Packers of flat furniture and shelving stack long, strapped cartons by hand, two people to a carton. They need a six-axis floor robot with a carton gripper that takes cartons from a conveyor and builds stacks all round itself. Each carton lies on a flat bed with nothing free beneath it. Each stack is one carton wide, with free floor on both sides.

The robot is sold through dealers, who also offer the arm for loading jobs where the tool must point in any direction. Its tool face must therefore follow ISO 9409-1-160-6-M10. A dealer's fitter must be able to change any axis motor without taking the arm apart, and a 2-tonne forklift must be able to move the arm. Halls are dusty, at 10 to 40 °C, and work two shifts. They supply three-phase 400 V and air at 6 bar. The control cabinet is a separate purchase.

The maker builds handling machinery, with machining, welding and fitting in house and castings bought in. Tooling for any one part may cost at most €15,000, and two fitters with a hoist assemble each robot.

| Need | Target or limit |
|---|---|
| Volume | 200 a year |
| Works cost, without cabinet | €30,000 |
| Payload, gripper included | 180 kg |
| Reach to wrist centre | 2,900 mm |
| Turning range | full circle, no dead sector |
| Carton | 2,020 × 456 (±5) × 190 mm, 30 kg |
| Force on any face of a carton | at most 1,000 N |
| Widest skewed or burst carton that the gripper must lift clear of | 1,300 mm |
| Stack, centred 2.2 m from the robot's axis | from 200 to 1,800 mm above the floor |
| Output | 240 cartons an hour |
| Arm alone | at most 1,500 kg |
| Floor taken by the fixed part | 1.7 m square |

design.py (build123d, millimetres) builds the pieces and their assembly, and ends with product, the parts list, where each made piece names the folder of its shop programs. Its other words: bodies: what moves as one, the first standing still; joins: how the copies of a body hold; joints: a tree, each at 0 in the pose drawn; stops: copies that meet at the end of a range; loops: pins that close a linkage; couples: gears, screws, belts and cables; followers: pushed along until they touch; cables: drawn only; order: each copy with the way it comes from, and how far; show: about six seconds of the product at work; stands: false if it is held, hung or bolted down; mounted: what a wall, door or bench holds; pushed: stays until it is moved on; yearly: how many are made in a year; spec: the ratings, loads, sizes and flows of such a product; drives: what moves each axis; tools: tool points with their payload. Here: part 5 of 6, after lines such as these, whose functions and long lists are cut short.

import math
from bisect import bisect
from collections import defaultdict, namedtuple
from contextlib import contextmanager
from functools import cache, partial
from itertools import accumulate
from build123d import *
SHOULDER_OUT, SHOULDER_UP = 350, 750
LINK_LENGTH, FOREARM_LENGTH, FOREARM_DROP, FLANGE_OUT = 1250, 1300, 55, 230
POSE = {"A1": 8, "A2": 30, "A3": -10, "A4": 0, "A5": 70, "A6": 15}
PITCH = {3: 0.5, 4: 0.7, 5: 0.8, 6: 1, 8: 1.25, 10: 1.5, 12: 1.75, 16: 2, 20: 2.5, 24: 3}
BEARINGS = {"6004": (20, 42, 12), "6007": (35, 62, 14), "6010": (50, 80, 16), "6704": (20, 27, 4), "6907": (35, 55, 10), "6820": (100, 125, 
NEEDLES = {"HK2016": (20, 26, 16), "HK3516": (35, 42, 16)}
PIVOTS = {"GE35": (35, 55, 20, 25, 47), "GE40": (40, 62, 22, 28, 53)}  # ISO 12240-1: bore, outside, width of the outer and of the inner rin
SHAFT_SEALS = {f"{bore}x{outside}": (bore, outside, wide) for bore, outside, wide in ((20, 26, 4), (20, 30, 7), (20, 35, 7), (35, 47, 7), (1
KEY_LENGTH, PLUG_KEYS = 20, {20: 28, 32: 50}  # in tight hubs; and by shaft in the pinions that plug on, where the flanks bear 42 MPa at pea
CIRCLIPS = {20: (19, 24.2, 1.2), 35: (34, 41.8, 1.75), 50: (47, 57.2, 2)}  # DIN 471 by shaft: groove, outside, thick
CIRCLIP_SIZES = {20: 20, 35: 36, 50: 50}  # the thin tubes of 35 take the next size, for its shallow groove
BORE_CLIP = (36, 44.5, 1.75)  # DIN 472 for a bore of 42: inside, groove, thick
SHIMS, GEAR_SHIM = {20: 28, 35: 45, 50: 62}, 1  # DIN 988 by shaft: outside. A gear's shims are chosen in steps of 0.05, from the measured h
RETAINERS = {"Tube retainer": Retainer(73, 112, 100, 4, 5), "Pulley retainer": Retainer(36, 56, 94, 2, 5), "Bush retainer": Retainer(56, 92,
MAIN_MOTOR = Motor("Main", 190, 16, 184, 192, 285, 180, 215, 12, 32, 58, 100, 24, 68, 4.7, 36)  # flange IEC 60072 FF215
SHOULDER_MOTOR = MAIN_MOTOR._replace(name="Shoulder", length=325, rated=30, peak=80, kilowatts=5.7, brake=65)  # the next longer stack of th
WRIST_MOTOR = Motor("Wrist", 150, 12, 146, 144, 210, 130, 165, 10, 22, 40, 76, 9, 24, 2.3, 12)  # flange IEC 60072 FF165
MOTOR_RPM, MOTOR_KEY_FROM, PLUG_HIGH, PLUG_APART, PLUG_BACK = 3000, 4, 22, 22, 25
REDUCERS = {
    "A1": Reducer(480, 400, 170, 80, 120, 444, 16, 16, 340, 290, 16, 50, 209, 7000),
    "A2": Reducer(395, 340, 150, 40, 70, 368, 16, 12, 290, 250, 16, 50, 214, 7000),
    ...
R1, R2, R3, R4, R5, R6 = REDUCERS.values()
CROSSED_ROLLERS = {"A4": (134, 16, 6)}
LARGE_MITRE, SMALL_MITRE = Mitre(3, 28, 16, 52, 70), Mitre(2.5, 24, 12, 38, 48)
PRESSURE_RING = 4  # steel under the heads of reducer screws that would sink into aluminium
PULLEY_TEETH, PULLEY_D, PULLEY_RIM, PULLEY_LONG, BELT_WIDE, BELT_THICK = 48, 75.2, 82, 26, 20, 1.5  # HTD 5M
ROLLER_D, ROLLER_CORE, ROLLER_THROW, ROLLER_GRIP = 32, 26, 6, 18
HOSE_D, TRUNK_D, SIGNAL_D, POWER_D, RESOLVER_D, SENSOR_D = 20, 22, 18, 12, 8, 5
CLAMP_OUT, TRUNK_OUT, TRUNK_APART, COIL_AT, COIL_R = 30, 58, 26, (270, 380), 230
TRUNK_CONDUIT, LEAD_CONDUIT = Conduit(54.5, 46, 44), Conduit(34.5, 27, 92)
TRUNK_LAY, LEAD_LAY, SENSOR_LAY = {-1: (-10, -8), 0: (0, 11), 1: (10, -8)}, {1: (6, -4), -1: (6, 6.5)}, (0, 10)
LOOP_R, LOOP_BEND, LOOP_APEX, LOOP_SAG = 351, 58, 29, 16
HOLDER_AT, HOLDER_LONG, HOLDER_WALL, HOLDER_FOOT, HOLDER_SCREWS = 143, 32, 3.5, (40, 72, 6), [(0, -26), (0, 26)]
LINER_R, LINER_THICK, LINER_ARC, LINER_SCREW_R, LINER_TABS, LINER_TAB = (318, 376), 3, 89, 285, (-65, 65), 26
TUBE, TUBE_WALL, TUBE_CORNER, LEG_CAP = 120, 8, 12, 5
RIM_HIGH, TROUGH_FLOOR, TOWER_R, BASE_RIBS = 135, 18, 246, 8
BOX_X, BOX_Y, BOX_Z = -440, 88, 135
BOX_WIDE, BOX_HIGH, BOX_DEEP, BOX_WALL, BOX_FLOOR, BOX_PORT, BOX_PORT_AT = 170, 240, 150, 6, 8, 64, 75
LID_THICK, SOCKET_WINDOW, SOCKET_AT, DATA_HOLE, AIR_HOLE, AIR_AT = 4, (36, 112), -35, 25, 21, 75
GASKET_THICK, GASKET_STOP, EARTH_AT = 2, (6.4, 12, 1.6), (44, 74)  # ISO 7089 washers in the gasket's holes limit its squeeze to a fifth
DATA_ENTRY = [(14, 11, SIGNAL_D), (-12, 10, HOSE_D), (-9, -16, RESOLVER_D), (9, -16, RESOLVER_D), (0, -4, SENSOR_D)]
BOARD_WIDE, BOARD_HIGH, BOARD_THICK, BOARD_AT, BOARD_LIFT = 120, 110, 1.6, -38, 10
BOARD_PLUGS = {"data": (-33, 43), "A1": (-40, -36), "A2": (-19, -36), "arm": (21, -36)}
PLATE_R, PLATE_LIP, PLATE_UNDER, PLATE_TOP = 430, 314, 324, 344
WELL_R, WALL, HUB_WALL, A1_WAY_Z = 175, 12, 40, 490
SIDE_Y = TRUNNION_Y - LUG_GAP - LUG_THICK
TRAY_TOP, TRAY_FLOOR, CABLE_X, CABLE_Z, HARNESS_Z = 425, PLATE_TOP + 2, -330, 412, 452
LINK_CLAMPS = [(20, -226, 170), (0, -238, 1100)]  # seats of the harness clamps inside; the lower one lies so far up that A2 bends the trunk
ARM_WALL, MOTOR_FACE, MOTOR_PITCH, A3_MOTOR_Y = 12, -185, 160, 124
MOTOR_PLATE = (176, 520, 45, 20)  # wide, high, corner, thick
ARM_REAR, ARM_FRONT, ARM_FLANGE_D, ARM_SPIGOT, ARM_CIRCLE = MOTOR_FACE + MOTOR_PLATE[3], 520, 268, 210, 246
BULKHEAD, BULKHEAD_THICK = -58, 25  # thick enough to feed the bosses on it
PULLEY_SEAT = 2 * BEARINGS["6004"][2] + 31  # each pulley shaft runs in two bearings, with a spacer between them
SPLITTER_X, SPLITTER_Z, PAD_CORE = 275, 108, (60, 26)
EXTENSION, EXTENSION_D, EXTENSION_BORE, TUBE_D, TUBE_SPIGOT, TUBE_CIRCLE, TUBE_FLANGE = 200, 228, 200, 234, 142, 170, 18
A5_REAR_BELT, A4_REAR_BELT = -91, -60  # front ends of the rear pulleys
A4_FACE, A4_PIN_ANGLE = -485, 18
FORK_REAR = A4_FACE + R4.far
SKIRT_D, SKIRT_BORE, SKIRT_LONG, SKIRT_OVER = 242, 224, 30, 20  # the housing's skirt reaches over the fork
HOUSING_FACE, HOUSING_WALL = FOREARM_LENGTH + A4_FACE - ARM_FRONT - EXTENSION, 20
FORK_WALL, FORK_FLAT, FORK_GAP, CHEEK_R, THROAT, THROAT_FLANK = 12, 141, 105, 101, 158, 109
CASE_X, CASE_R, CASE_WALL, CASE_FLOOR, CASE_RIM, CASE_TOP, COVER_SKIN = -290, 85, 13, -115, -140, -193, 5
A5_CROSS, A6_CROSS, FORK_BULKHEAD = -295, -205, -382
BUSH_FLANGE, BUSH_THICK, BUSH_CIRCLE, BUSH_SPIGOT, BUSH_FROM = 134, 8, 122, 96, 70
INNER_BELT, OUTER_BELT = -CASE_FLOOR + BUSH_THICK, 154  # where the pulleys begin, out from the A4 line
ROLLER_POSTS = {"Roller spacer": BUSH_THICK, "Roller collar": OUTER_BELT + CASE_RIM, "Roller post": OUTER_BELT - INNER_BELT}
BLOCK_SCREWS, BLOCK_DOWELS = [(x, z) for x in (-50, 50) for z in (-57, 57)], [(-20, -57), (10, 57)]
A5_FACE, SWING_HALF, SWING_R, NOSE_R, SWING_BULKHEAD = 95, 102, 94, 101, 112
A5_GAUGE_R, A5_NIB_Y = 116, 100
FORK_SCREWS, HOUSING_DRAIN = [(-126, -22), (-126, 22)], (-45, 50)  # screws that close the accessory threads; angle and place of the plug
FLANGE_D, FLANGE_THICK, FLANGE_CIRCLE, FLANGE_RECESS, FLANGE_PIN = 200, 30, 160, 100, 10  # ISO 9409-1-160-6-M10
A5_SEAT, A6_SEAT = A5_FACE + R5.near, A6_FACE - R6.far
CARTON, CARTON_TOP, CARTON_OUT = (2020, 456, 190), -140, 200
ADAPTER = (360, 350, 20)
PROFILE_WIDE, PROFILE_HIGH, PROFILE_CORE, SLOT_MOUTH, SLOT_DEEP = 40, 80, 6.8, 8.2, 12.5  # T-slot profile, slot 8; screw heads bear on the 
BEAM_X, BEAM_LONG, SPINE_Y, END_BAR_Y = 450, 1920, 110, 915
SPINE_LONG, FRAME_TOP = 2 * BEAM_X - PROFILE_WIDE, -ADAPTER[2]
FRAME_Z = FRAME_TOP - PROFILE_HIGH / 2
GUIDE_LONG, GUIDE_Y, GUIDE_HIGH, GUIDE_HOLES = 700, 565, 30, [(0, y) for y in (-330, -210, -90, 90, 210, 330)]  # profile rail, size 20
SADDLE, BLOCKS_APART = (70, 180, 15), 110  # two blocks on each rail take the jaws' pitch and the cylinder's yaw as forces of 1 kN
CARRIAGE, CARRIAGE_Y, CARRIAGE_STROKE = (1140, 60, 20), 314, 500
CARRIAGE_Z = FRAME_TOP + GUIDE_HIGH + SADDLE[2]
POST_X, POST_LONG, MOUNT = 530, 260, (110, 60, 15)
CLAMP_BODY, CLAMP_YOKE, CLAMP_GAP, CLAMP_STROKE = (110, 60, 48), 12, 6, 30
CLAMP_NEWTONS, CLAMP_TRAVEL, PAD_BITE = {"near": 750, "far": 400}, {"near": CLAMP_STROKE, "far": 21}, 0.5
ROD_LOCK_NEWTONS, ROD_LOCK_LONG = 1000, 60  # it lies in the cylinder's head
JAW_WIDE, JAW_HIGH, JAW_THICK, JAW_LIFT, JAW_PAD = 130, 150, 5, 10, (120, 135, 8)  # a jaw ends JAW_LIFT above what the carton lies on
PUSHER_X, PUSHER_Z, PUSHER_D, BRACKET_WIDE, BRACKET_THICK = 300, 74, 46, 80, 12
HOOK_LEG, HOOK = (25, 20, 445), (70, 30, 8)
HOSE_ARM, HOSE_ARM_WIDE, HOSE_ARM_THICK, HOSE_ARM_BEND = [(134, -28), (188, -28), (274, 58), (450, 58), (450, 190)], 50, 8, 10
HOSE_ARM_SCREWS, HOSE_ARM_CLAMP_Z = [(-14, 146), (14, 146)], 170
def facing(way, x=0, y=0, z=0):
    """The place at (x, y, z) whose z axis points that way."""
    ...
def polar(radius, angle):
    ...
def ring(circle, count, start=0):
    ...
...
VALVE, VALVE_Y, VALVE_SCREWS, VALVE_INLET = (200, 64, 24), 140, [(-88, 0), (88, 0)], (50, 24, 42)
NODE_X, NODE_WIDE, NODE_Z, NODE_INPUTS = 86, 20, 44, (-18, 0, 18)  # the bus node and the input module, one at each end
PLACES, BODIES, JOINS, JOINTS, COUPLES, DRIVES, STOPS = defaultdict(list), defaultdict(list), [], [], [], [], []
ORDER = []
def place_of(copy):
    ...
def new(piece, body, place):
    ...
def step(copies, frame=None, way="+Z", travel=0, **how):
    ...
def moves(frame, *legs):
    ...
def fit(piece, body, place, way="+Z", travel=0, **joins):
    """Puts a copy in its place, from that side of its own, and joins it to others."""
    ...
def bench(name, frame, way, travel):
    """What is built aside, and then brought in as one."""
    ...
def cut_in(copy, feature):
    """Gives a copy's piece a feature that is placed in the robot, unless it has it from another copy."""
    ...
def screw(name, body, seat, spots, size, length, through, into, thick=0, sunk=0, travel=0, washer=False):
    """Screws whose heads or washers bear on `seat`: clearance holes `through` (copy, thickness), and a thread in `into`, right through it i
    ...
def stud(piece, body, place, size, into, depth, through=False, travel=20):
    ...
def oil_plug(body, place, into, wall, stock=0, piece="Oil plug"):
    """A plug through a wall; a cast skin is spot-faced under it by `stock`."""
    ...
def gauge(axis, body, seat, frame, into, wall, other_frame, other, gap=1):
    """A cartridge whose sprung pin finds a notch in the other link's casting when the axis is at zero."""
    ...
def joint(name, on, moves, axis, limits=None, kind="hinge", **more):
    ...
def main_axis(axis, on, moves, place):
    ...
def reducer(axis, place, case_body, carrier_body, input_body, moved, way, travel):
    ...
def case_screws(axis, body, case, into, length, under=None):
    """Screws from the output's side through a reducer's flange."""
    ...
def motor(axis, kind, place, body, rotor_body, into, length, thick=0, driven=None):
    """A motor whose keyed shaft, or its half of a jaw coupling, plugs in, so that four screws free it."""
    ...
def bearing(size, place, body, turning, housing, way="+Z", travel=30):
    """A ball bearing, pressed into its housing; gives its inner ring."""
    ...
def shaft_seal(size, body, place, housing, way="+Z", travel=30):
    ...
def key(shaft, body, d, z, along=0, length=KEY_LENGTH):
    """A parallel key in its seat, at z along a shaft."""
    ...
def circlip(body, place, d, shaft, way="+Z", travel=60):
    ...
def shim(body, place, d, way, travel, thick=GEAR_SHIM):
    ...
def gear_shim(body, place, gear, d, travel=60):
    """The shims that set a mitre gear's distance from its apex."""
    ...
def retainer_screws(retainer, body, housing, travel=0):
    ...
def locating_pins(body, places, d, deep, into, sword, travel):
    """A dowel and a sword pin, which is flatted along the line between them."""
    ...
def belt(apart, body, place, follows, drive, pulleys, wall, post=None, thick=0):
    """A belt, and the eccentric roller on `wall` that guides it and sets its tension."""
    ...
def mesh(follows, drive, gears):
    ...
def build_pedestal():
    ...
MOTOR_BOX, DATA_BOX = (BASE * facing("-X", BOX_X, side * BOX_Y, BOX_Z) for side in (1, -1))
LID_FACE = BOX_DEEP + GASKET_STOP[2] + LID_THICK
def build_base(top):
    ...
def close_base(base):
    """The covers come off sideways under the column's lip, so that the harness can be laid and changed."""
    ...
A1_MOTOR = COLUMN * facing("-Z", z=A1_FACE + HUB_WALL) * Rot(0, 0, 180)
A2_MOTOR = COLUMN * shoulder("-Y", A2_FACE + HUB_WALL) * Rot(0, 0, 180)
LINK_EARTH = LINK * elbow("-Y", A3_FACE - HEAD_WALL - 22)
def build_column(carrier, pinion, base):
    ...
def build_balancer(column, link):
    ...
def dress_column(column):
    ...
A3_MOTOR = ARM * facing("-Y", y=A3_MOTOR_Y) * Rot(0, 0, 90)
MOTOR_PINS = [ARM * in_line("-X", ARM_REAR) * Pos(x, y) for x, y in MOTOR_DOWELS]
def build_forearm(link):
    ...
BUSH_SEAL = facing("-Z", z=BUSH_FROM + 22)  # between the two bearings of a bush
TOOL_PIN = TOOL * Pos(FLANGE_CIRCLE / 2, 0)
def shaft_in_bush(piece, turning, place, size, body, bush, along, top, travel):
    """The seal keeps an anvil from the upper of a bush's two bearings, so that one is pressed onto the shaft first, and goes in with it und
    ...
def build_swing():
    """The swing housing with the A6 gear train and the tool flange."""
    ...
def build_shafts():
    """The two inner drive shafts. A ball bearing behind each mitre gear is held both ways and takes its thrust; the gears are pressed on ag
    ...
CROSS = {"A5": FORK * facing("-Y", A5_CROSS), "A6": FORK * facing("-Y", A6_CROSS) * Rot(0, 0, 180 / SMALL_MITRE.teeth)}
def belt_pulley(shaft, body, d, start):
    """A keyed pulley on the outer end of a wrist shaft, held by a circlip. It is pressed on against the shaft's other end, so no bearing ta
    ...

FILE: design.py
def build_wrist():
    """Its reducers come sealed and greased, and plug onto their shafts; the mitre gears run in two oil baths, with a lip seal on every shaft and sealant on joint faces and open threads."""
    fork = fit("Wrist fork", "fork", FORK)
    for side in (1, -1):
        stud("Wrist buffer", "fork", FORK * Rot(0, side * THROAT_ANGLE, 0) * facing("+Z" if side > 0 else "-Z", -160, 0, -side * THROAT_FLANK), 6, fork, 11, True)
    with bench("drive shafts", FORK, "-X", 260):
        bush, a5_tube, a6_shaft, large, small = build_shafts()
    screw("tube bush", "fork", FORK * facing("-X", FORK_BULKHEAD - BUSH_THICK), ring(BUSH_CIRCLE, 4, 45), 6, 20, [(bush, BUSH_THICK)], fork)
    seat, shafts, pulleys = FORK * BLOCK_SEAT, {}, {}
    locating_pins("fork", [seat * Pos(x, y) for x, y in BLOCK_DOWELS], 6, 8, fork, "Block sword pin", 40)
    with bench("cross shafts", FORK, "-Y", 130):
        block = fit("Bearing block", "fork", seat)
        for axis, gear, driver in (("A5", "Mitre gear m3 bore 20", large), ("A6", "Mitre gear m2.5 left", small)):
            body, place = f"{axis} cross shaft", CROSS[axis]
            shaft_seal("20x35", "fork", place * BUSH_SEAL, block)
            shafts[axis] = shaft_in_bush(body, body, place, "6004", "fork", block, place, INNER_BELT, 120)
            fit(*(("Pulley spacer", body, place, "+Z", 70) if axis == "A5" else ("Gear spacer", body, place, "-Z", 60)))
            gear_shim(body, place, LARGE_MITRE if axis == "A5" else SMALL_MITRE, SHAFT_D)
            key(shafts[axis], body, SHAFT_D, LARGE_TOE + 20 if axis == "A5" else SMALL_TOE + 13)
            mesh("A5 tube" if axis == "A5" else "A6 shaft", body, [driver, fit(gear, body, place, "-Z", 50, press=shafts[axis])])
            pulleys[axis] = [belt_pulley(shafts[axis], body, SHAFT_D, OUTER_BELT if axis == "A5" else INNER_BELT)]
            joint(body, "fork", body, place * Pos(0, 0, BUSH_FROM))
    for x, y in BLOCK_DOWELS:
        cut_in(block, Drilling("dowel holes", seat * Pos(x, y, BUSH_THICK), 6, BUSH_THICK, through=True, reamed=True))
    screw("bearing block", "fork", seat * Pos(0, 0, BUSH_THICK), BLOCK_SCREWS, 6, 20, [(block, BUSH_THICK)], fork)

    with bench("swing housing", FORK, "+X", 260):
        housing, flange, a6_gear = build_swing()
    across, swung = FORK * facing("-Y"), SWING * facing("-Y")
    with bench("wrist trunnion", across, "+Z", 130):
        hub = fit("Wrist trunnion", "fork", across)
        shaft_seal("35x47", "fork", across * BUSH_SEAL, hub)
        hollow = shaft_in_bush("A6 sleeve shaft", "A6 sleeve", swung, "6907", "fork", hub, across, INNER_BELT, 100)
        shaft_seal("20x26", "A6 sleeve", swung * facing("-Z", z=LARGE_TOE + SHAFT_SEALS["20x26"][2]), hollow)
        gear_shim("A6 sleeve", swung, LARGE_MITRE, A6_SLEEVE[0])
        key(hollow, "A6 sleeve", A6_SLEEVE[0], LARGE_TOE + 20)
        mesh("A6 sleeve", "A6 input", [fit("Mitre gear m3 bore 35", "A6 sleeve", swung, "-Z", 50, press=hollow), a6_gear])
        pulleys["A6"].append(belt_pulley(hollow, "A6 sleeve", A6_SLEEVE[0], INNER_BELT))
        fit("Needle bearing HK2016", "A6 sleeve", swung * Pos(0, 0, INNER_BELT + PULLEY_LONG + SHAFT_END - NEEDLES["HK2016"][2]), "+Z", 30, press=hollow)
    screw("wrist trunnion", "fork", across * Pos(0, 0, INNER_BELT), ring(BUSH_CIRCLE, 6), 6, 16, [(hub, BUSH_THICK)], fork, -CASE_FLOOR - FORK_GAP)
    joint("A6 sleeve", "swing", "A6 sleeve", swung * Pos(0, 0, BUSH_FROM))
    shaft_seal("20x35", "swing", across * Pos(0, 0, 16 - A5_FACE), housing, "-Z", 80)
    with bench("A5 input shaft", across, "-Z", 340):
        through = fit("A5 input shaft", "A5 input", across)
        JOINS.append([bearing("6004", across * Pos(0, 0, 1 - A5_FACE), "swing", "A5 input", housing, "-Z", 60), through, "press"])
    key(through, "A5 input", SHAFT_D, 18 - A5_SHAFT_TIP, length=PLUG_KEYS[SHAFT_D])
    pulleys["A5"].append(belt_pulley(through, "A5 input", SHAFT_D, OUTER_BELT))  # the reducer is still off, and the shaft's far end stands on the anvil
    case, carrier, pinion = reducer("A5", across * Pos(0, 0, -A5_FACE), "fork", "swing", "A5 input", "swing", "-Z", 70)
    screw("A5 carrier", "swing", SWING * facing("+Y", y=A5_FACE + R5.length), ring(R5.out_circle, 12, 15), R5.out_screw, 100, [(carrier, R5.length)], housing)
    cap = fit("A5 cap", "fork", FORK * facing("+Y", y=A5_FACE + R5.far), "+Z", 70)
    band = fit("A5 pressure ring", "fork", place_of(cap) * Pos(0, 0, A5_CAP_RING), "+Z", 30)
    screw("A5 case", "fork", place_of(band) * Pos(0, 0, PRESSURE_RING), ring(R5.circle, R5.screws, 15), R5.screw, 65,
          [(band, PRESSURE_RING), (cap, A5_CAP_RING), (case, R5.far - R5.near)], fork, A5_SEAT - FORK_GAP)
    gauge("A5", "fork", facing("+Y", -A5_GAUGE_R, FORK_FLAT), FORK, fork, FORK_FLAT - FORK_GAP, SWING, housing)
    screw("accessory", "fork", FORK * facing("+Y", y=FORK_FLAT), FORK_SCREWS, 8, 16, [], fork)
    main_axis("A5", "fork", "swing", FORK * facing("+Y"))
    joint("A5 input", "fork", "A5 input", across)
    belt(-A6_CROSS, "fork", across * Pos(A6_CROSS, 0, INNER_BELT), "A6 cross shaft", "A6 sleeve", pulleys["A6"], fork, "Roller spacer", -CASE_FLOOR - FORK_GAP)
    belt(-A5_CROSS, "fork", FORK * A5_BELT, "A5 cross shaft", "A5 input", pulleys["A5"], fork, "Roller collar")
    cover = fit("Belt cover", "fork", across * Pos(0, 0, -CASE_RIM), "+Z", 60)
    screw("belt cover", "fork", place_of(cover) * Pos(0, 0, COVER_LUG), COVER_SCREWS, 6, 25, [(cover, COVER_LUG)], fork, travel=70)
    stud("Hose clamp", "fork", FORK * FORK_CLAMP, 8, fork, 13)
    oil_plug("fork", FORK * FORK_PLUG, fork, 20, piece="Taper oil plug")

    along = ARM * in_line("+X")
    case, carrier, pinion = reducer("A4", FORK * facing("-X", A4_FACE), "fork", "forearm", "A4 tube", "fork", "+Z", 1100)
    case_screws("A4", "fork", case, fork, 35)
    pin = ARM * in_line("-X", FOREARM_LENGTH + A4_FACE) * Pos(*polar(R4.out_circle / 2, A4_PIN_ANGLE))
    cut_in(carrier, Drilling("pin hole", pin, 10, 11, reamed=True))
    with bench("wrist housing", along, "-Z", 1050):
        shell = fit("Wrist housing", "forearm", along * Pos(0, 0, ARM_FRONT + EXTENSION))
        cut_in(shell, Drilling("pin hole", pin * facing("-Z"), 10, 11, reamed=True))
        fit("Small sword pin", "forearm", pin * facing("-Z") * Rot(0, 0, 90 - A4_PIN_ANGLE), "+Z", 40, press=shell)
    band = fit("A4 pressure ring", "forearm", ARM * in_line("-X", FOREARM_LENGTH + A4_FACE - HOUSING_WALL), "+Z", 1000)
    screw("A4 carrier", "forearm", place_of(band) * Pos(0, 0, PRESSURE_RING), ring(R4.out_circle, 10), R4.out_screw, 40, [(band, PRESSURE_RING), (shell, HOUSING_WALL)], carrier)
    gauge("A4", "forearm", Pos(FORK_REAR + 9, 0, SKIRT_D / 2), ARM * Pos(FOREARM_LENGTH, 0, -FOREARM_DROP), shell, (SKIRT_D - SKIRT_BORE) / 2, FORK, fork)
    stud("Screw plug", "forearm", place_of(shell) * Rot(0, 0, HOUSING_DRAIN[0]) * facing("+X", TUBE_D / 2, 0, HOUSING_DRAIN[1]), 10, shell, 14, True)
    extension = fit("Arm extension", "forearm", along * Pos(0, 0, ARM_FRONT), "-Z", 900)
    screw("wrist housing", "forearm", ARM * in_line("-X", ARM_FRONT + EXTENSION - TUBE_FLANGE), ring(TUBE_CIRCLE, 12), 10, 35, [(extension, TUBE_FLANGE)], shell)
    main_axis("A4", "forearm", "fork", FORK * facing("+X", A4_FACE + R4.length / 2))
    return extension, flange, a5_tube, a6_shaft


WRIST_MOTORS = {"A4": ARM * in_line("+X", MOTOR_FACE, MOTOR_PITCH), "A5": ARM * in_line("+X", MOTOR_FACE, -MOTOR_PITCH), "A6": ARM * in_line("+X", MOTOR_FACE)}


def coupling_hub(shaft, body, along=0):
    key(shaft, body, SHAFT_D, SHAFT_REAR + 11, along)
    return fit("Shaft coupling hub", body, place_of(shaft) * facing("-Z", z=SHAFT_REAR), "+Z", 60, clamp=shaft)

def rear_drive(axis, x, up, driven, forearm):
    """An outer motor's pulley shaft and its belt. The shaft stands in two bearings of its own, so the belt is tensioned before the motor goes on, and stays so when it comes off."""
    body, along = f"{axis} rotor", ARM * in_line("+X", 0, up)
    wide = BEARINGS["6004"][2]
    with bench(f"{axis} pulley shaft", along, "-Z", 180):
        shaft = fit("Pulley shaft", body, along)
        circlip(body, along * Pos(0, 0, BULKHEAD + PULLEY_SEAT), SHAFT_D, shaft)
        JOINS.append([bearing("6004", along * Pos(0, 0, BULKHEAD + PULLEY_SEAT - wide), "forearm", body, forearm, "-Z", 150), shaft, "press"])
        fit("Pulley spacer", body, along * Pos(0, 0, BULKHEAD + wide - INNER_BELT), "-Z", 140)
        JOINS.append([bearing("6004", along * Pos(0, 0, BULKHEAD), "forearm", body, forearm, "-Z", 110), shaft, "press"])
        retainer = fit("Pulley retainer", "forearm", ARM * in_line("-X", BULKHEAD, up), "+Z", 100)
        shim(body, along * Pos(0, 0, A4_REAR_BELT), SHAFT_D, "-Z", 100, BULKHEAD - A4_REAR_BELT)
        if x < A4_REAR_BELT:
            fit("Pulley spacer", body, along * Pos(0, 0, x - INNER_BELT), "-Z", 100)
        key(shaft, body, SHAFT_D, x - PULLEY_LONG / 2)
        driver = fit(f"Pulley bore {SHAFT_D}", body, ARM * in_line("-X", x, up), "+Z", 100, press=shaft)
        hub = coupling_hub(shaft, body)
    retainer_screws(retainer, "forearm", forearm, 130)
    belt(MOTOR_PITCH, "forearm", ARM * rear_belt(x, up), body, f"{axis} tube", [driver, driven], forearm, "Roller post" if up < 0 else None)
    joint(body, "forearm", body, ARM * in_line("-X", MOTOR_FACE, up))
    return hub


def build_wrist_drives(forearm, a5_tube, a6_shaft):
    """Behind the elbow: belts from the outer motors onto the two tubes, and the middle motor straight onto the shaft.

    Hubs and bearings are pressed on at the bench, and slide into the warmed bulkhead. The A4 tube plugs into its reducer,
    so the wrist draws off once the A6 coupling's hub is slackened and the A5 pulley is unclipped."""
    line, front = ARM * in_line("+X"), BULKHEAD + BEARINGS["6010"][2]
    with bench("A4 drive tube", line, "-Z", 1050):
        a4_tube = fit("A4 drive tube", "A4 tube", line)
        circlip("A4 tube", line * Pos(0, 0, front), A4_TUBE[0], a4_tube, "-Z")
        JOINS.append([bearing("6010", line * Pos(0, 0, BULKHEAD), "forearm", "A4 tube", forearm, "-Z", 60), a4_tube, "press"])
        retainer = fit("Tube retainer", "forearm", ARM * in_line("-X", BULKHEAD), "+Z", 40)
        shim("A4 tube", line * Pos(0, 0, A4_REAR_BELT), A4_TUBE[0], "-Z", 40, BULKHEAD - A4_REAR_BELT)
        for x in (A4_TUBE_TIP - 20, A4_REAR_BELT - PULLEY_LONG / 2):
            key(a4_tube, "A4 tube", A4_TUBE[0], x)
        a4_pulley = fit(f"Pulley bore {A4_TUBE[0]}", "A4 tube", ARM * in_line("-X", A4_REAR_BELT), "+Z", 40, press=a4_tube)
        fit("Needle bearing HK3516", "A4 tube", line * Pos(0, 0, A4_REAR_BELT - PULLEY_LONG), "-Z", 30, press=a4_tube)
    retainer_screws(retainer, "forearm", forearm, 130)
    joint("A4 tube", "forearm", "A4 tube", ARM * in_line("-X", BULKHEAD))
    hubs = {"A4": rear_drive("A4", A4_REAR_BELT, MOTOR_PITCH, a4_pulley, forearm)}
    circlip("A5 tube", line * Pos(0, 0, A5_REAR_BELT), A5_TUBE[0], a5_tube, "-Z", 100)
    key(a5_tube, "A5 tube", A5_TUBE[0], A5_REAR_BELT - PULLEY_LONG / 2, -120)
    a5_pulley = fit("Push-on pulley", "A5 tube", ARM * in_line("-X", A5_REAR_BELT), "+Z", 130)
    circlip("A5 tube", ARM * in_line("-X", A5_REAR_BELT - PULLEY_LONG), A5_TUBE[0], a5_tube)
    hubs["A5"] = rear_drive("A5", A5_REAR_BELT, -MOTOR_PITCH, a5_pulley, forearm)
    hubs["A6"] = coupling_hub(a6_shaft, "A6 shaft", -60)
    back = fit("Motor plate", "forearm", ARM * in_line("-X", ARM_REAR), "+Z", 40)
    for pin in MOTOR_PINS:
        cut_in(back, Drilling("dowel holes", pin * Pos(0, 0, MOTOR_PLATE[3]), 10, MOTOR_PLATE[3], through=True, reamed=True))
    spots = [(side * x, way * y) for x, y in ((73, 80), (62, 236)) for side in (1, -1) for way in (1, -1)]
    screw("motor plate", "forearm", ARM * in_line("-X", MOTOR_FACE + 9), spots, 8, 25, [(back, MOTOR_PLATE[3] - 9)], forearm, sunk=9)
    for axis, body in (("A4", "A4 rotor"), ("A5", "A5 rotor"), ("A6", "A6 shaft")):
        motor(axis, WRIST_MOTOR, WRIST_MOTORS[axis], "forearm", body, back, 30, MOTOR_PLATE[3], hubs[axis])


# ---------------------------------------------------------------- Gripper
HANDS = {"far": TOOL, "near": TOOL * Rot(0, 0, 180)}
POST_FOOT = CARRIAGE_Z - POST_LONG
CLAMP_Z = POST_FOOT - MOUNT[2] - CLAMP_BODY[2] / 2
SLOT_FLOOR, PROFILE_GRIP = PROFILE_WIDE / 2 - SLOT_DEEP, PROFILE_WIDE - SLOT_DEEP
ENDS = {"left": -1, "right": 1}
TOOL_CLAMP = facing("-Y", VALVE_INLET[0], HOSE_ARM[-1][0] - HOSE_ARM_THICK, HOSE_ARM_CLAMP_Z) * Rot(0, 0, 90)


def build_gripper_frame(flange):
    fit("Centring ring", "tool", TOOL, "-Z", 20)
    adapter = fit("Adapter plate", "tool", TOOL * Pos(0, 0, FRAME_TOP), "-Z", 30)
    cut_in(adapter, Drilling("pin hole", TOOL_PIN, FLANGE_PIN, 12, reamed=True))
    screw("tool", "tool", TOOL * facing("-Z", z=FRAME_TOP), ring(FLANGE_CIRCLE, 6, 30), 10, 35, [(adapter, ADAPTER[2])], flange)
    spines, bars, beams = [], [], []
    for hand in HANDS.values():
        spines.append(fit("Spine", "tool", hand * facing("+X", 0, SPINE_Y, FRAME_Z), "-Y", 30))
        screw("spine", "tool", hand * facing("-Z", 0, SPINE_Y, FRAME_TOP - PROFILE_HIGH + SLOT_DEEP), [(-110, 0), (0, 0), (110, 0)], 8, 80,
              [(spines[-1], PROFILE_HIGH - SLOT_DEEP)], adapter, ADAPTER[2], SLOT_DEEP)
    for k, hand in enumerate(HANDS.values()):
        beams.append(fit("Cross beam", "tool", hand * facing("-Y", BEAM_X, 0, FRAME_Z), "+X", 30))
        for y, spine in ((SPINE_Y, spines[k]), (-SPINE_Y, spines[1 - k])):
            screw("frame", "tool", hand * facing("+X", BEAM_X + SLOT_FLOOR, y, FRAME_Z), PROFILE_CORES, 8, 50, [(beams[k], PROFILE_GRIP)], spine, sunk=SLOT_DEEP)
    for k, hand in enumerate(HANDS.values()):
        bars.append(fit("End bar", "tool", hand * facing("+X", 0, END_BAR_Y, FRAME_Z), "-Y", 100))
        for way, side, beam in (("+X", 1, beams[k]), ("-X", -1, beams[1 - k])):
            x = side * BEAM_X
            screw("frame", "tool", hand * facing(way, x + side * SLOT_FLOOR, END_BAR_Y, FRAME_Z), PROFILE_CORES, 8, 50, [(beam, PROFILE_GRIP)], bars[k], sunk=SLOT_DEEP)
            strip = fit("Slot nut strip", "tool", hand * facing("-Y", x, GUIDE_Y, FRAME_TOP - SLOT_NUT[2] - SLOT_NUT[1] / 2), "-Z", 740)
            rail = new("Guide rail", "tool", hand * Pos(x, GUIDE_Y, FRAME_TOP))
            blocks = [new("Guide block", f"{list(HANDS)[k]} carriage", hand * Pos(x, CARRIAGE_Y + end * BLOCKS_APART / 2, FRAME_TOP)) for end in (-1, 1)]
            step([rail, *blocks], hand, "+Z", 20)
            screw("rail", "tool", hand * Pos(x, GUIDE_Y, FRAME_TOP + 10), GUIDE_HOLES, 5, 20, [(rail, 10), (None, SLOT_NUT[2])], strip, SLOT_NUT[1], sunk=7.5)
            ORDER[-1]["aside"] = dict.fromkeys(blocks, *moves(hand, (160, "+Y")))
            leg = fit("Hook leg", "tool", hand * Pos(x, (BEAM_LONG + HOOK_LEG[1]) / 2, FRAME_TOP), "+Y", 30)
            screw("hook leg", "tool", hand * facing("+Y", x, BEAM_LONG / 2 + HOOK_LEG[1], FRAME_Z), PROFILE_CORES, 8, 40, [(leg, HOOK_LEG[1])], beam)
            under = place_of(leg) * Pos(0, 0, -HOOK_LEG[2] - HOOK[2]) * Rot(0, 0, 90 + 90 * side)
            hook = fit("Pallet hook", "tool", under, "-Z", 20)
            screw("hook", "tool", under * facing("-Z"), [(-6, 0), (6, 0)], 6, 20, [(hook, HOOK[2])], leg)
    valves = fit("Valve terminal", "tool", TOOL * Pos(0, VALVE_Y), "+Y", 100)
    screw("valve", "tool", TOOL * facing("-Z", 0, VALVE_Y, FRAME_TOP), VALVE_SCREWS, 8, 35, [(adapter, ADAPTER[2])], valves, VALVE[2])
    arm = fit("Hose arm", "tool", TOOL * Pos(VALVE_INLET[0], 0), "+Y", 50)
    screw("hose arm", "tool", place_of(arm) * Pos(0, 0, FRAME_TOP - HOSE_ARM_THICK) * Rot(0, 180, 0), HOSE_ARM_SCREWS, 8, 25, [(arm, HOSE_ARM_THICK)], adapter, ADAPTER[2])
    stud("Hose clamp", "tool", TOOL * TOOL_CLAMP, 8, arm, HOSE_ARM_THICK, True)
    return spines


def build_carriage(name, spine, other_spine):
    hand, body = HANDS[name], f"{name} carriage"
    blocks, top = list(BODIES[body]), CARRIAGE_Z + CARRIAGE[2]
    saddles = {x: fit("Saddle", body, hand * facing("-Y", x, CARRIAGE_Y, CARRIAGE_Z - SADDLE[2] / 2), "+Y", 20) for x in (BEAM_X, -BEAM_X)}
    for block, x in zip(blocks, (BEAM_X, BEAM_X, -BEAM_X, -BEAM_X)):
        screw("guide block", body, place_of(block) * Pos(0, 0, GUIDE_HIGH + SADDLE[2]), [(u, v) for u in (-16, 16) for v in (-18, 18)], 5, 20, [(saddles[x], SADDLE[2])], block)
    bar = fit("Carriage bar", body, hand * facing("+X", 0, CARRIAGE_Y, CARRIAGE_Z + CARRIAGE[2] / 2), "+Z", CARRIAGE[0])
    for x, saddle in saddles.items():
        screw("saddle", body, hand * Pos(x, CARRIAGE_Y, top), [(u, v) for u in (-24, 24) for v in (-12, 12)], 8, 35, [(bar, CARRIAGE[2])], saddle, SADDLE[2])
    lug = fit("Rod lug", body, hand * Pos(PUSHER_X, CARRIAGE_Y, top), "+Z", 20)
    screw("rod lug", body, hand * facing("-Z", PUSHER_X, CARRIAGE_Y, CARRIAGE_Z), [(-15, 0), (15, 0)], 8, 35, [(bar, CARRIAGE[2])], lug)
    nose = hand * facing("+Y", PUSHER_X, SPINE_Y + PROFILE_WIDE / 2, PUSHER_Z)
    cut_in(lug, tapped("rod thread", nose * facing("-Z", z=PUSHER_TIP), 12, 20, True))
    for piece, way, side, beam in (("Nose bracket", "-Y", 1, spine), ("Tail bracket", "+Y", -1, other_spine)):
        bracket = fit(piece, "tool", hand * facing("-Y", PUSHER_X, side * (SPINE_Y + PROFILE_WIDE / 2) + BRACKET_THICK * (side > 0), PUSHER_Z), "-Y", 220)
        screw("bracket", "tool", hand * facing(way, PUSHER_X, side * (SPINE_Y - SLOT_FLOOR), FRAME_Z), PROFILE_CORES, 8, 40, [(beam, PROFILE_GRIP)], bracket, BRACKET_THICK, SLOT_DEEP)
    barrel, piston = new("Carriage cylinder", "tool", nose), new("Carriage cylinder rod", body, nose)
    step([barrel, piston], nose, "-Z", 540)
    step([new("Cylinder nut", "tool", nose * Pos(0, 0, BRACKET_THICK))], nose, "+Z", 25)
    joint(body, "tool", body, nose, (0, CARRIAGE_STROKE), "slide")
    STOPS.extend({"joint": body, "at": end, "between": [piston, barrel]} for end in (0, CARRIAGE_STROKE))
    DRIVES.append({"joint": body, "by": [barrel, piston], "rated": 630, "peak": 750, "speed": 500, "brake": True})
    for end, side in ENDS.items():
        x, jaw_body = side * POST_X, f"{name} {end} jaw"
        post = fit("Post", body, hand * Pos(x, CARRIAGE_Y, CARRIAGE_Z) * Rot(0, 0, 90), "-Z", 20)
        screw("post", body, place_of(post) * Pos(0, 0, CARRIAGE[2]), PROFILE_CORES, 8, 40, [(bar, CARRIAGE[2])], post)
        mount = fit("Clamp mount", body, hand * facing("+X", x, CARRIAGE_Y, POST_FOOT - MOUNT[2] / 2), "-Y", 20)
        screw("post", body, place_of(post) * facing("-Z", z=-POST_LONG - 6), PROFILE_CORES, 8, 25, [(mount, 6)], post, sunk=MOUNT[2] - 6)
        front = hand * facing("-Y", x, CARRIAGE_Y - CLAMP_BODY[1] / 2, CLAMP_Z)
        stroke = (-CLAMP_TRAVEL[name], CLAMP_STROKE - CLAMP_TRAVEL[name])
        with bench(jaw_body, front, "-Z", 0):
            cylinder, slide = new("Clamp cylinder", body, front), new("Clamp slide", jaw_body, front * Pos(0, 0, CLAMP_TRAVEL[name]))
            step([cylinder, slide])
            face = place_of(slide) * Pos(0, 0, CLAMP_GAP + CLAMP_YOKE)
            jaw = fit("Jaw", jaw_body, face, "+Z", 20)
            screw("jaw", jaw_body, face * Pos(0, 0, JAW_THICK), JAW_SCREWS, 6, 16, [(jaw, JAW_THICK)], slide, CLAMP_YOKE)
            fit("Jaw pad", jaw_body, face * Pos(0, 0, JAW_THICK), "+Z", 90, glue=jaw)
        ORDER[-1].update({"from": direction(hand, "-Z"), "travel": 120})
        screw("clamp", body, hand * facing("-Z", x, CARRIAGE_Y, CLAMP_Z - CLAMP_BODY[2] / 2), [(-47, 0), (47, 0)], 6, 60, [(cylinder, CLAMP_BODY[2])], mount, MOUNT[2])
        joint(jaw_body, body, jaw_body, front, stroke, "slide", after={"carton": CARTON_OUT})
        STOPS.extend({"joint": jaw_body, "at": at, "between": [slide, cylinder]} for at in stroke)
        DRIVES.append({"joint": jaw_body, "by": [cylinder, slide], "rated": CLAMP_NEWTONS[name], "peak": CLAMP_NEWTONS[name], "speed": 200})


def build_robot():
    carrier, pinion, base = build_base(build_pedestal())
    column, link = build_column(carrier, pinion, base)
    close_base(base)
    build_balancer(column, link)
    dress_column(column)
    forearm = build_forearm(link)
    with bench("wrist", ARM, "+X", 700):
        extension, flange, *shafts = build_wrist()
    for spot in ring(ARM_CIRCLE, 16, 11.25):
        screw("extension", "forearm", ARM * in_line("+X", ARM_FRONT + TUBE_FLANGE), [spot], 10, 35, [(extension, TUBE_FLANGE)], forearm)
    build_wrist_drives(forearm, *shafts)
    spines = build_gripper_frame(flange)
    build_carriage("far", *spines)
    build_carriage("near", *spines[::-1])
    datum = CLAMP_BODY[1] / 2 + CLAMP_GAP + CLAMP_STROKE + CLAMP_YOKE + JAW_THICK + JAW_PAD[2] - PAD_BITE - CARRIAGE_Y
    fit("Carton", "carton", TOOL * Pos(0, datum + CARTON[1] / 2, CARTON_TOP), "-Z", CARTON_OUT)
    joint("carton", "tool", "carton", TOOL * facing("-Z", z=CARTON_TOP), (0, CARTON_OUT), "slide", comes_out=True, holds_by=["Jaw pad-1", "Carton-1"])  # the gripper lifts off it


build_robot()

# ================================================================ Cables
CABLES = []


def via(body, frame, *corners):
    return [(body, Vector(point(frame, *corner))) for corner in corners]


def cable(d, *runs, finish="black rubber"):
    """A cable along corners, which it rounds as widely as their spacing allows."""
    bodies, corners = zip(*[corner for run in runs for corner in run])
    legs = [b - a for a, b in zip(corners, corners[1:])]
    halves = [0, *[math.tan(math.radians(a.get_angle(b)) / 2) + 0.001 for a, b in zip(legs, legs[1:])], 0]
    radii = [leg.length / (a + b) for leg, a, b in zip(legs, halves, halves[1:])]
    backs = [0, *[min(a, b) * half for a, b, half in zip(radii, radii[1:], halves[1:])], 0]
    through = []
    for k, leg in enumerate(legs):
        way = leg.normalized()
        ends = [(bodies[k], corners[k] + way * backs[k]), (bodies[k + 1], corners[k + 1] - way * backs[k + 1])]
        if leg.length - backs[k] - backs[k + 1] < 2:
            ends = ends[1:] if k else ends[:1]
        through += [[body, [round(v, 1) for v in at], [round(v, 3) for v in way]] for body, at in ends]
    CABLES.append({"d": d, "finish": finish, "through": through})


def to_plug(body, place, kind, side, straight):
    x, y, z = plug_at(kind, side)
    return via(body, place, (x, y, z + straight), (x, y, z))


def round_the_base(conduit, out=0, up=0, before=0, after=0):
    """The loop that rolls round the base's tower as A1 turns, from so far before the base's holder to so far after the column's."""
    radius, low, high = LOOP_R + out, TROUGH_FLOOR + LINER_THICK + conduit.out + up, PLATE_UNDER - conduit.out - up
    lower, upper = ([polar(radius + 5, LOOP_BEND + (end - LOOP_BEND) * k / 4.5) for k in range(5)] for end in (HOLDER_AT, HOLDER_AT + POSE["A1"]))
    apex = polar(radius + 7, LOOP_APEX + math.degrees((conduit.out + up - TRUNK_CONDUIT.out) / LOOP_R))
    return (via("base", BASE * Rot(0, 0, HOLDER_AT), (radius, before, low), (radius, before / 4, low))
            + via("base", BASE, (*lower[-1], low), *[(*spot, low - LOOP_SAG) for spot in [*lower[-2::-1], apex]])
            + via("column", BASE, *[(*spot, high) for spot in [apex, *upper]])
            + via("column", COLUMN * Rot(0, 0, HOLDER_AT), (radius, after / 4, high), (radius, after, high)))


def from_port(conduit, lay, y, z, after):
    """From a junction box's port through a conduit of the loop."""
    x, before = (BOX_X + 50, 110) if y > 0 else (10 - LOOP_R - lay[0], 70)
    return via("base", BASE, (x, y, z)) + round_the_base(conduit, *lay, before, after)


def lay_trunk(d, k, start, y, z):
    """One of the three trunks, as far as the link arm's head."""
    step_, x = k * TRUNK_APART, CABLE_X - k * TRUNK_APART
    side, level = SIDE_Y - 3 - TRUNK_OUT, HARNESS_Z + step_
    (low_x, low_y, low_z), (top_x, top_y, top_z) = [(x - step_, y - TRUNK_OUT, z) for x, y, z in LINK_CLAMPS]
    return [start, from_port(TRUNK_CONDUIT, TRUNK_LAY[k], y, z, 70),
            via("column", COLUMN, (x, 55, CABLE_Z), (x, -130, CABLE_Z), (x, -290, CABLE_Z + 16 + step_ / 2), (CABLE_X - step_ / 3, -385, level),
                (CABLE_X - step_ / 3, side, level), (100 - step_ / 2, side, level), (255 - 0.5 * step_, -345, 560 + 0.5 * step_)),
            via("link arm", LINK, (low_x, low_y, low_z - 130), (low_x, low_y, low_z + 15), (low_x, low_y, low_z + 100), (low_x - 5, -300, 550), (top_x, top_y, 900),
                (top_x, top_y, top_z + 10), (top_x, top_y, top_z + 80 + step_ / 3), (45 - step_, -425, 1195 + step_ * 0.8))]


BOARD_TOP, INSIDE_LID = BOX_FLOOR + BOARD_LIFT + BOARD_THICK, LID_FACE - 16


def from_board(plug, high):
    x, y = BOARD_PLUGS[plug]
    return via("base", DATA_BOX, (x, y + BOARD_AT, BOARD_TOP + 3), (x, y + BOARD_AT, high))


def lay_conduits():
    for conduit in (TRUNK_CONDUIT, LEAD_CONDUIT):
        cable(conduit.d, round_the_base(conduit, before=4, after=4), finish="black plastic")


def lay_arm_harness():
    half, z = SPLITTER[1] / 2, SPLITTER_Z + SPLITTER[2] / 2
    power = via("base", MOTOR_BOX, (0, 8, LID_FACE - 22), (0, 8, 90), (0, BOX_PORT_AT + 12, 42))
    signal = from_board("arm", 110) + via("base", DATA_BOX, (14, BOX_PORT_AT + 10, 105), (14, BOX_PORT_AT + 11, -12))
    cable(RESOLVER_D, from_board("data", 55), via("base", DATA_BOX, (0, SOCKET_AT, INSIDE_LID - 30), (0, SOCKET_AT, INSIDE_LID)))
    for d, k, start, y in ((TRUNK_D, 0, power, BOX_Y), (SIGNAL_D, 1, signal, 14 - BOX_Y)):
        x = SPLITTER_X + 12 - k * TRUNK_APART
        cable(d, *lay_trunk(d, k, start, y, 49), via("forearm", ARM, (x - 40, -400, 85 + 22 * k), (x, -190, z), (x, -half, z)))
    for n, axis in enumerate(("A4", "A6", "A5", "A3")):
        for side, d in ((1, POWER_D), (-1, RESOLVER_D)):
            x, level, y = SPLITTER_X - 30 + 20 * n, z + 9 * side, 104 + 20 * n
            start = via("forearm", ARM, (x, half, level), (x, y + 8, level))
            if axis == "A3":
                cable(d, start, via("forearm", ARM, (120, y + 30, level)), to_plug("forearm", A3_MOTOR, MAIN_MOTOR, side, 110))
            else:
                over = [(20, y + 8, level + 6)] if axis == "A4" else [(-150 - 20 * n - 9 * side, y + 8, level + 6)]
                cable(d, start, via("forearm", ARM, *over), to_plug("forearm", WRIST_MOTORS[axis], WRIST_MOTOR, side, 80 - 9 * side))


def lay_column_leads():
    for n, axis in enumerate(("A1", "A2")):
        for side, d, box in ((1, POWER_D, MOTOR_BOX), (-1, RESOLVER_D, DATA_BOX)):
            across, out, up = 18 * n - 9, LEAD_LAY[side][0] * (2 * n - 1), LEAD_LAY[side][1]
            if side > 0:
                start = via("base", box, (across, -50, LID_FACE - 22), (across, -50, 80), (across, BOX_PORT_AT - 16, 60), (across, BOX_PORT_AT - 16, 12))
            else:
                start = from_board(axis, 85) + via("base", box, (across, BOX_PORT_AT - 16, 85))
            loop = from_port(LEAD_CONDUIT, (out, up), side * BOX_Y + across, 76, 110 + up) + via("column", COLUMN, (CABLE_X - 10 - out, 76 - up, PLATE_TOP - 6 + out))
            if axis == "A1":
                cable(d, start, loop, via("column", COLUMN, (-262, 56 - up, 400), (-262, 56 - up, A1_WAY_Z - 8 * side), (-195, 40, A1_WAY_Z - 8 * side)), to_plug("column", A1_MOTOR, MAIN_MOTOR, side, 75 + 8 * side))
            else:
                way = COLUMN * shoulder("-Y", 205) * Rot(0, 0, 228)
                cable(d, start, loop, via("column", COLUMN, (-262, 90 - up, 430), (-170, 210, 450 + 8 * side), (30, 232, 450 + 8 * side)),
                      via("column", way, (300, 8 * side, 0), (190, 8 * side, 0)), via("column", COLUMN, (SHOULDER_OUT - 178, 140, SHOULDER_UP - 60 - 12 * side)),
                      to_plug("column", A2_MOTOR, SHOULDER_MOTOR, side, 120))


def lay_pressure_lead():
    x, (across, up, _) = CABLE_X + TRUNK_APART / 2, DATA_ENTRY[-1]
    cable(SENSOR_D, via("base", DATA_BOX, (-6, SOCKET_AT, INSIDE_LID), (-6, SOCKET_AT, 70), (across, BOX_PORT_AT + up, 70)),
          from_port(LEAD_CONDUIT, SENSOR_LAY, across - BOX_Y, BOX_Z - BOX_PORT_AT - up, 120),
          via("column", COLUMN, (x, 60, CABLE_Z - 16), (x, -130, CABLE_Z - 16), (-270, -300, 420), (-250, -385, 460)),
          via("balancer", BALANCER * LEAD_EXIT, (0, 0, 30), (0, 0, -30)), via("balancer", PLACES["Pressure switch"][0], (-SWITCH_PLUG[0], 0, SWITCH_PLUG[1])))


def lay_air():
    inlet = via("base", DATA_BOX, (0, AIR_AT, INSIDE_LID), (0, AIR_AT, 100), (-12, BOX_PORT_AT + 10, 40), (-12, BOX_PORT_AT + 10, -12))
    x, y, z = VALVE_INLET
    knee, level = HOSE_ARM[2][0] - 12, HOSE_ARM[2][1] + HOSE_ARM_THICK + HOSE_D / 2 + 1
    cable(HOSE_D, *lay_trunk(HOSE_D, -1, inlet, -12 - BOX_Y, 50), via("forearm", ARM, (270, -390, 62), (320, -190, 85)),
          via("forearm", ARM * ARM_CLAMP, (-55, 0, CLAMP_OUT), (150, 0, CLAMP_OUT)), via("forearm", ARM, (800, -190, -90)),
          via("fork", FORK, (-300, -235, -25), (-272, -215, 90)), via("fork", FORK * FORK_CLAMP, (-90, 0, CLAMP_OUT), (50, 0, CLAMP_OUT)),
          via("fork", FORK, (-222, 110, 190), (-130, 440, 230)), via("tool", TOOL * TOOL_CLAMP, (90, 0, CLAMP_OUT), (-12, 0, CLAMP_OUT), (level - HOSE_ARM_CLAMP_Z, 0, CLAMP_OUT)),
          via("tool", TOOL, (x, knee, level), (x, knee - 55, z), (x, VALVE_Y + y, z)))
    cable(RESOLVER_D, via("tool", TOOL, (x, knee + 70, level), (x, knee + 20, level), (NODE_X, knee - 40, NODE_Z), (NODE_X, VALVE_Y + VALVE[1] / 2 + 12, NODE_Z)))  # the bus cable leaves the hose
    for side in ENDS.values():
        end = side * VALVE[0] / 2
        for n, port in enumerate((SPINE_Y - 5, SPINE_Y + 5 + PUSHER_BACK)):  # the rod lock's port, and the rear one
            y = VALVE_Y - 24 + 16 * n
            cable(8, via("tool", TOOL, (end, y, 12), (side * (150 + 30 * n), y, 12), *[(side * 220, y - side * 90, PUSHER_Z)] * n,
                         (side * 225, side * port, PUSHER_Z), (side * (PUSHER_X - PUSHER_D / 2), side * port, PUSHER_Z)))
        y, port = VALVE_Y - 16, side * (SPINE_Y - 10 - ROD_LOCK_LONG)
        cable(8, via("tool", TOOL, (end, y, 20), (side * 165, y, 20), (side * 210, port, PUSHER_Z), (side * (PUSHER_X - PUSHER_D / 2), port, PUSHER_Z)))
        for n, (name, way) in enumerate((("near", -1), ("far", 1))):  # twin tubes, with a loop for the carriage's stroke
            y, beside = VALVE_Y + 8 + 16 * n, side * (BEAM_X + PROFILE_WIDE / 2 + 9)
            over = y + 30 * way
            cable(12, via("tool", TOOL, (end, y, 12), (side * 210, y + 20, 12), (side * 380, y + 20, 0), (beside + side * 30, y + 20, -4), (beside + side * 8, over + 50 * way, FRAME_Z),
                          (beside, way * 290, FRAME_Z - 20), (beside, way * 560, FRAME_Z - 20), (beside, way * 740, FRAME_Z - 20)),
                  via(f"{name} carriage", TOOL, (side * POST_X, way * 740, CLAMP_Z), (side * POST_X, way * (CARRIAGE_Y + CLAMP_BODY[1] / 2), CLAMP_Z)))


def lay_cross_tubes():
    """A tube along each carriage bar joins its two clamps, so that they close together."""
    x, y, z = POST_X + 25, CARRIAGE_Y + CARRIAGE[1] / 2, CARRIAGE_Z + CARRIAGE[2] - 6
    end = [(x, y, CLAMP_Z), (x, y + 70, CLAMP_Z), (x, y + 6, CLAMP_Z + 170), (x, y + 6, z)]
    for name, hand in HANDS.items():
        cable(12, via(f"{name} carriage", hand, *end, (BEAM_X + 40, y + 6, z), (-BEAM_X - 40, y + 6, z), *[(-u, v, w) for u, v, w in end[::-1]]))


def lay_switch_leads():
    """A lead from the two reed switches of each cylinder to an input of the valve terminal; those of the clamps follow their tubes."""
    for side in ENDS.values():
        end, beside = side * (VALVE[0] / 2 + 8), side * (BEAM_X + PROFILE_WIDE / 2 + 9)
        y = VALVE_Y + NODE_INPUTS[0]
        cable(SENSOR_D, via("tool", TOOL, (end, y, NODE_Z), (side * 150, y, NODE_Z), (side * 225, 0, PUSHER_Z), (side * (PUSHER_X - PUSHER_D / 2), 0, PUSHER_Z)))
        for name, way, plug in (("near", -1, NODE_INPUTS[1]), ("far", 1, NODE_INPUTS[2])):
            y, z = VALVE_Y + plug, FRAME_Z - 30
            cable(SENSOR_D, via("tool", TOOL, (end, y, NODE_Z), (side * 170, y, NODE_Z), (side * 240, y + 28, 22), (beside + side * 22, y + 28, 8), (beside + side * 14, y + 28, z),
                                (beside, y + 28 + 50 * way, z), (beside, way * 560, z), (beside, way * 730, z)),
                  via(f"{name} carriage", TOOL, (side * POST_X, way * 730, CLAMP_Z + 12), (side * POST_X, way * (CARRIAGE_Y + CLAMP_BODY[1] / 2), CLAMP_Z + 12)))


def lay_earth():
    x, y = EARTH_AT
    for box, start, deep in ((MOTOR_BOX, (0, -80), LID_FACE - 22), (DATA_BOX, (8, SOCKET_AT), INSIDE_LID)):
        cable(5, via("base", box, (*start, deep), (*start, 110), (x + LUG_OUT, -10, 80), (x + LUG_OUT, y, 80), (x + LUG_OUT, y, BOX_FLOOR + LUG_HIGH)), finish="green plastic")
    x, z = SPLITTER_X - 32, SPLITTER_Z + SPLITTER[2] / 2
    cable(5, via("link arm", LINK_EARTH, (0, 0, 18), (0, 0, 160)), via("forearm", ARM, (x - 45, -405, z + 6), (x, -190, z), (x, -SPLITTER[1] / 2, z)))


def lay_supply():
    """The cables from the cabinet; their spare length is coiled in the pedestal."""
    x, z = COIL_AT
    for d, box, out, y, r in ((28, MOTOR_BOX, 124, 120, COIL_R), (16, DATA_BOX, 66, -60, COIL_R - 25)):
        exit_x = x + 60 - 3 * d
        turns = [(x + u * (r - 14 * (k // 4 % 3)), y + (d + 4) * k / 4, z + v * (r - 14 * (k // 4 % 3))) for k, (u, v) in enumerate([(1, -1), (1, 1), (-1, 1), (-1, -1)] * 5)]
        cable(d, via("base", box, (0, SOCKET_AT, LID_FACE + out), (0, SOCKET_AT, LID_FACE + out + 150)),
              via("base", FLOOR, (-790 - out, y - 60, z - r), *turns, (exit_x, 330 + d, d / 2 + TUBE + 2), (exit_x, 700, d / 2 + TUBE + 2), (exit_x - 60, 900, d / 2), (exit_x - 260, 1100, d / 2)))


lay_conduits()
lay_arm_harness()
lay_column_leads()
lay_pressure_lead()
lay_air()
lay_cross_tubes()
lay_switch_leads()
lay_earth()
lay_supply()

# ================================================================ Parts list
ORANGE, BLACK, GREY = "#f0701a paint", "black paint", "light grey paint"
SCREW_FINISHES = {"M16x35": "zinc steel", **dict.fromkeys(("M16x60", "M12x50", "M10x35", "M6x25"), ORANGE)}  # open heads get the arm's top coat
IRON, CAST_ALLOY, ALLOY, EXTRUDED, MILD, SHAFTING, TEMPERED = (
    "ductile iron", "aluminium A356", "aluminium 6061-T6", "aluminium 6063-T6", "mild steel S235", "hardened shaft steel", "alloy steel 42CrMo4")
MADE = [
    (MILD, BLACK, ["Pedestal leg", "Leg cap", "Pedestal rail", "Foot pad", "Pedestal foot", "Pedestal web", "Pedestal gusset", "Pedestal top",
                   "Fork pocket", "Pocket bar", "Motor box lid", "Data box lid", "Jaw", "Pallet hook", "Hose arm"]),
    (MILD, GREY, ["Column lid"]),
    (MILD, "zinc steel", ["Harness bracket", "Slot nut strip"]),
    ("structural steel S355", "zinc steel", ["Stop plate", "Stop dog", "A4 pressure ring", *RETAINERS]),
    ("structural steel S355", ORANGE, ["A5 pressure ring", "Nose ring"]),
    (IRON, ORANGE, ["Base", "Column", "Link arm"]),
    (CAST_ALLOY, ORANGE, ["Forearm", "Arm extension", "Wrist housing", "Wrist fork", "Swing housing", "Belt cover", "A5 cap"]),
    (CAST_ALLOY, BLACK, ["Junction box"]),
    ("ABS", "black plastic", ["Base cover"]),
    ("HDPE", "black plastic", ["Balancer can", "Balancer cap", "Stop block"]),
    ("acetal (POM)", "black plastic", ["Loop liner"]),
    ("structural steel S355", BLACK, ["Balancer yoke", "Balancer head", "Balancer barrel"]),
    ("steel C45", "blackened steel", ["Rod eye", "Wrist trunnion", "Barrel plug", "Bearing cup", "Thrust sleeve", "Gear spacer", "Pulley spacer", *ROLLER_POSTS]),
    ("cast iron", "steel", ["Piston"]),
    (SHAFTING, "steel", ["Piston rod", "A4 drive tube", "A5 drive tube", "A6 drive shaft", "Pulley shaft", "A5 cross shaft", "A6 cross shaft", "A5 input shaft", "A6 sleeve shaft", "A6 input shaft"]),
    ("case-hardening steel 16MnCr5", "blackened steel", ["Trunnion pin"]),
    ("case-hardening steel 16MnCr5", ORANGE, ["Heel pin"]),
    (TEMPERED, "blackened steel", ["Tool flange"]),
    (ALLOY, ORANGE, ["Motor plate"]),
    (ALLOY, "aluminium", ["Tube bush", "A6 bush", "Bearing block", "Centring ring", "Adapter plate", "Carriage bar", "Saddle", "Rod lug", "Clamp mount", "Hook leg", "Nose bracket", "Tail bracket"]),
    (EXTRUDED, "aluminium", ["Spine", "End bar", "Cross beam", "Post"]),
    ("rubber NBR", "black rubber", ["Jaw pad", "Lid gasket"]),
    ("FR4", "green plastic", ["Resolver board"]),
]


def thread(size, start, end, male=True, pitch=0):
    return {"male": male, "d": size, "pitch": pitch or PITCH[size], "from": start, "to": end}

def threads_of(piece):
    cut = [thread(f.thread, point(f.at), point(f.at, 0, 0, -f.thread_depth), False, f.fine) for f in FEATURES[piece] if isinstance(f, Drilling) and f.thread]
    return cut + [thread(size, [0, 0, start], [0, 0, end], male) for size, start, end, male in (TURNED[piece].threads if piece in TURNED else ())]


PIECES = {piece: {"folder": piece.lower().replace(" ", "_"), "material": material, "finish": finish, "threads": threads_of(piece)} for material, finish, pieces in MADE for piece in pieces}


def buy(piece, name, finish="steel", material="steel", grams=0, stud=None, **more):
    threads = threads_of(piece) + ([thread(stud[0], [0, 0, 0], [0, 0, -stud[1]], True, *stud[2:])] if stud else [])
    PIECES[piece] = {"bought": name, "finish": finish, "material": material, **({"grams": grams} if grams else {}), **({"threads": threads} if threads else {}), **more}


def buy_drives():
    for kind, grams in ((MAIN_MOTOR, (22000, 7500, 3000, 300)), (SHOULDER_MOTOR, (26000, 9200, 4200, 300)), (WRIST_MOTOR, (9500, 3000, 1300, 200))):
        name = f"AC servo motor 400 V {MOTOR_RPM} rpm {kind.kilowatts} kW, {kind.rated} N m at standstill, brake 24 V {kind.brake} N m, with resolver and plugs"
        for part, finish, mass in zip(("stator", "rotor", "brake", "resolver"), (BLACK, "steel", "zinc steel", "copper"), grams):
            buy(f"{kind.name} motor {part}", name, finish, grams=mass)
        if kind is not WRIST_MOTOR:
            buy(f"{kind.name} motor seal", name, "black rubber", "rubber NBR")
    for (axis, gear), kilograms in zip(REDUCERS.items(), (135, 85, 48, 13, 10, 10)):
        bearings = "two crossed roller bearings" if axis in CROSSED_ROLLERS else "main bearings"
        name = f"cycloidal reducer {gear.flange} mm, ratio {gear.ratio}, rated {gear.rated} N m, with {bearings} and input pinion"
        for part, finish, share in (("reducer case", ORANGE if axis == "A3" else "blackened steel", 280), ("reducer carrier", "steel", 615), ("reducer input", "steel", 0), ("main bearing", "chrome", 36)):
            buy(f"{axis} {part}", name, finish, grams=kilograms * share)
        buy(f"{axis} shaft seal", name, "black rubber", "rubber NBR", kilograms * 3)
        for seal in PLACES.keys() & {f"{axis} face seal", f"{axis} case seal"}:
            buy(seal, name, "black rubber", "rubber NBR")
    for bore in (SHAFT_D, A5_TUBE[0], A4_TUBE[0]):
        buy(f"Pulley bore {bore}", f"steel timing pulley HTD 5M, {PULLEY_TEETH} teeth, one flange, bore {bore} honed for a press fit, with keyway")
    buy("Push-on pulley", f"steel timing pulley HTD 5M, {PULLEY_TEETH} teeth, one flange, bore {A5_TUBE[0]} H7, with keyway")
    for piece, bore in (("Motor coupling hub", WRIST_MOTOR.shaft), ("Shaft coupling hub", SHAFT_D)):
        buy(piece, f"clamp hub of a backlash-free jaw coupling size 24, bore {bore} with keyway and clamp screw", "aluminium", "aluminium")
    buy("Coupling spider", "spider of a backlash-free jaw coupling size 24, 98 Shore A, 60 N m", "red plastic", "TPU")
    for part in ("eccentric", "ring"):
        buy(f"Roller {part}", f"eccentric belt tension roller {ROLLER_D} x 24, flanged, on sealed needles")
    for name, gear, hand in (("m3 bore 20", LARGE_MITRE, "left"), ("m3 bore 35", LARGE_MITRE, "right"), ("m2.5", SMALL_MITRE, "right"), ("m2.5 left", SMALL_MITRE, "left")):
        buy(f"Mitre gear {name}", f"case-hardened and ground spiral bevel gear {name.removesuffix(' left')}, {gear.teeth} teeth, {hand} hand, bore honed for a press fit, with keyway",
            material="case-hardening steel 16MnCr5")
    for size, (bore, outside, wide) in BEARINGS.items():
        for part in ("outer", "inner"):
            buy(f"Bearing {size} {part}", "BEARING 6004" if size == "6004" else f"sealed ball bearing {size}, {bore} x {outside} x {wide}")
    for size, (bore, outside, wide) in NEEDLES.items():
        buy(f"Needle bearing {size}", f"sealed needle roller bearing {size}-2RS, {bore} x {outside} x {wide}")
    for size, (bore, outside, _, wide, _) in PIVOTS.items():
        for part in ("outer", "inner"):
            buy(f"Pivot bearing {size} {part}", f"sealed maintenance-free spherical plain bearing {size}-UK-2RS, PTFE fabric on hard chrome, {bore} x {outside} x {wide}")
    for size, (bore, outside, wide) in SHAFT_SEALS.items():
        buy(f"Shaft seal {size}", f"radial shaft seal {bore} x {outside} x {wide}", "black rubber", "rubber FKM")


def buy_standard_parts():
    for piece in PLACES:
        kind, _, size = piece.split(" with ")[0].partition(" ")
        if kind == "Screw":
            PIECES[piece] = {"bought": f"{'ISO4017' if size.startswith('M24') else 'ISO4762'} {size}", "finish": SCREW_FINISHES.get(size, "blackened steel")}
        elif kind == "Washer":
            PIECES[piece] = {"bought": "ISO7089 M24"} if size == "M24" else {"bought": f"large washer ISO 7093 {size}", "finish": "blackened steel", "material": "steel"}
        elif kind == "Dowel":
            PIECES[piece] = {"bought": f"ISO2338 {size}"}
        elif kind == "Key":
            buy(piece, f"parallel key DIN 6885 {size}")
        elif kind == "Circlip":
            buy(piece, f"circlip DIN 471 {CIRCLIP_SIZES[int(size)]} x {CIRCLIPS[int(size)][2]}", "blackened steel", "spring steel", flexible=int(size) > SHAFT_D)
        elif kind == "Shim":
            d, thick = map(int, size.removeprefix("ring ").split("x"))
            buy(piece, f"shim rings DIN 988 {d} x {SHIMS[d]}, {thick} thick{' as drawn, chosen at assembly' * (thick == GEAR_SHIM)}")
        elif piece.startswith("Belt 5M"):
            buy(piece, f"high-torque toothed belt HTD {size} long, {BELT_WIDE} wide, glass cord", "black rubber", "rubber")
    PIECES["Gasket stop"] = {"bought": "ISO7089 M6"}
    buy("Bore circlip 42", f"circlip DIN 472 42 x {BORE_CLIP[2]}", "blackened steel", "spring steel", flexible=True)
    PIECES["Neck seal"] = {"bought": "ORING 31x3"}  # the two static rings of the counterbalance are of 90 Shore
    PIECES["Barrel seal"] = {"bought": "ORING 71x3"}
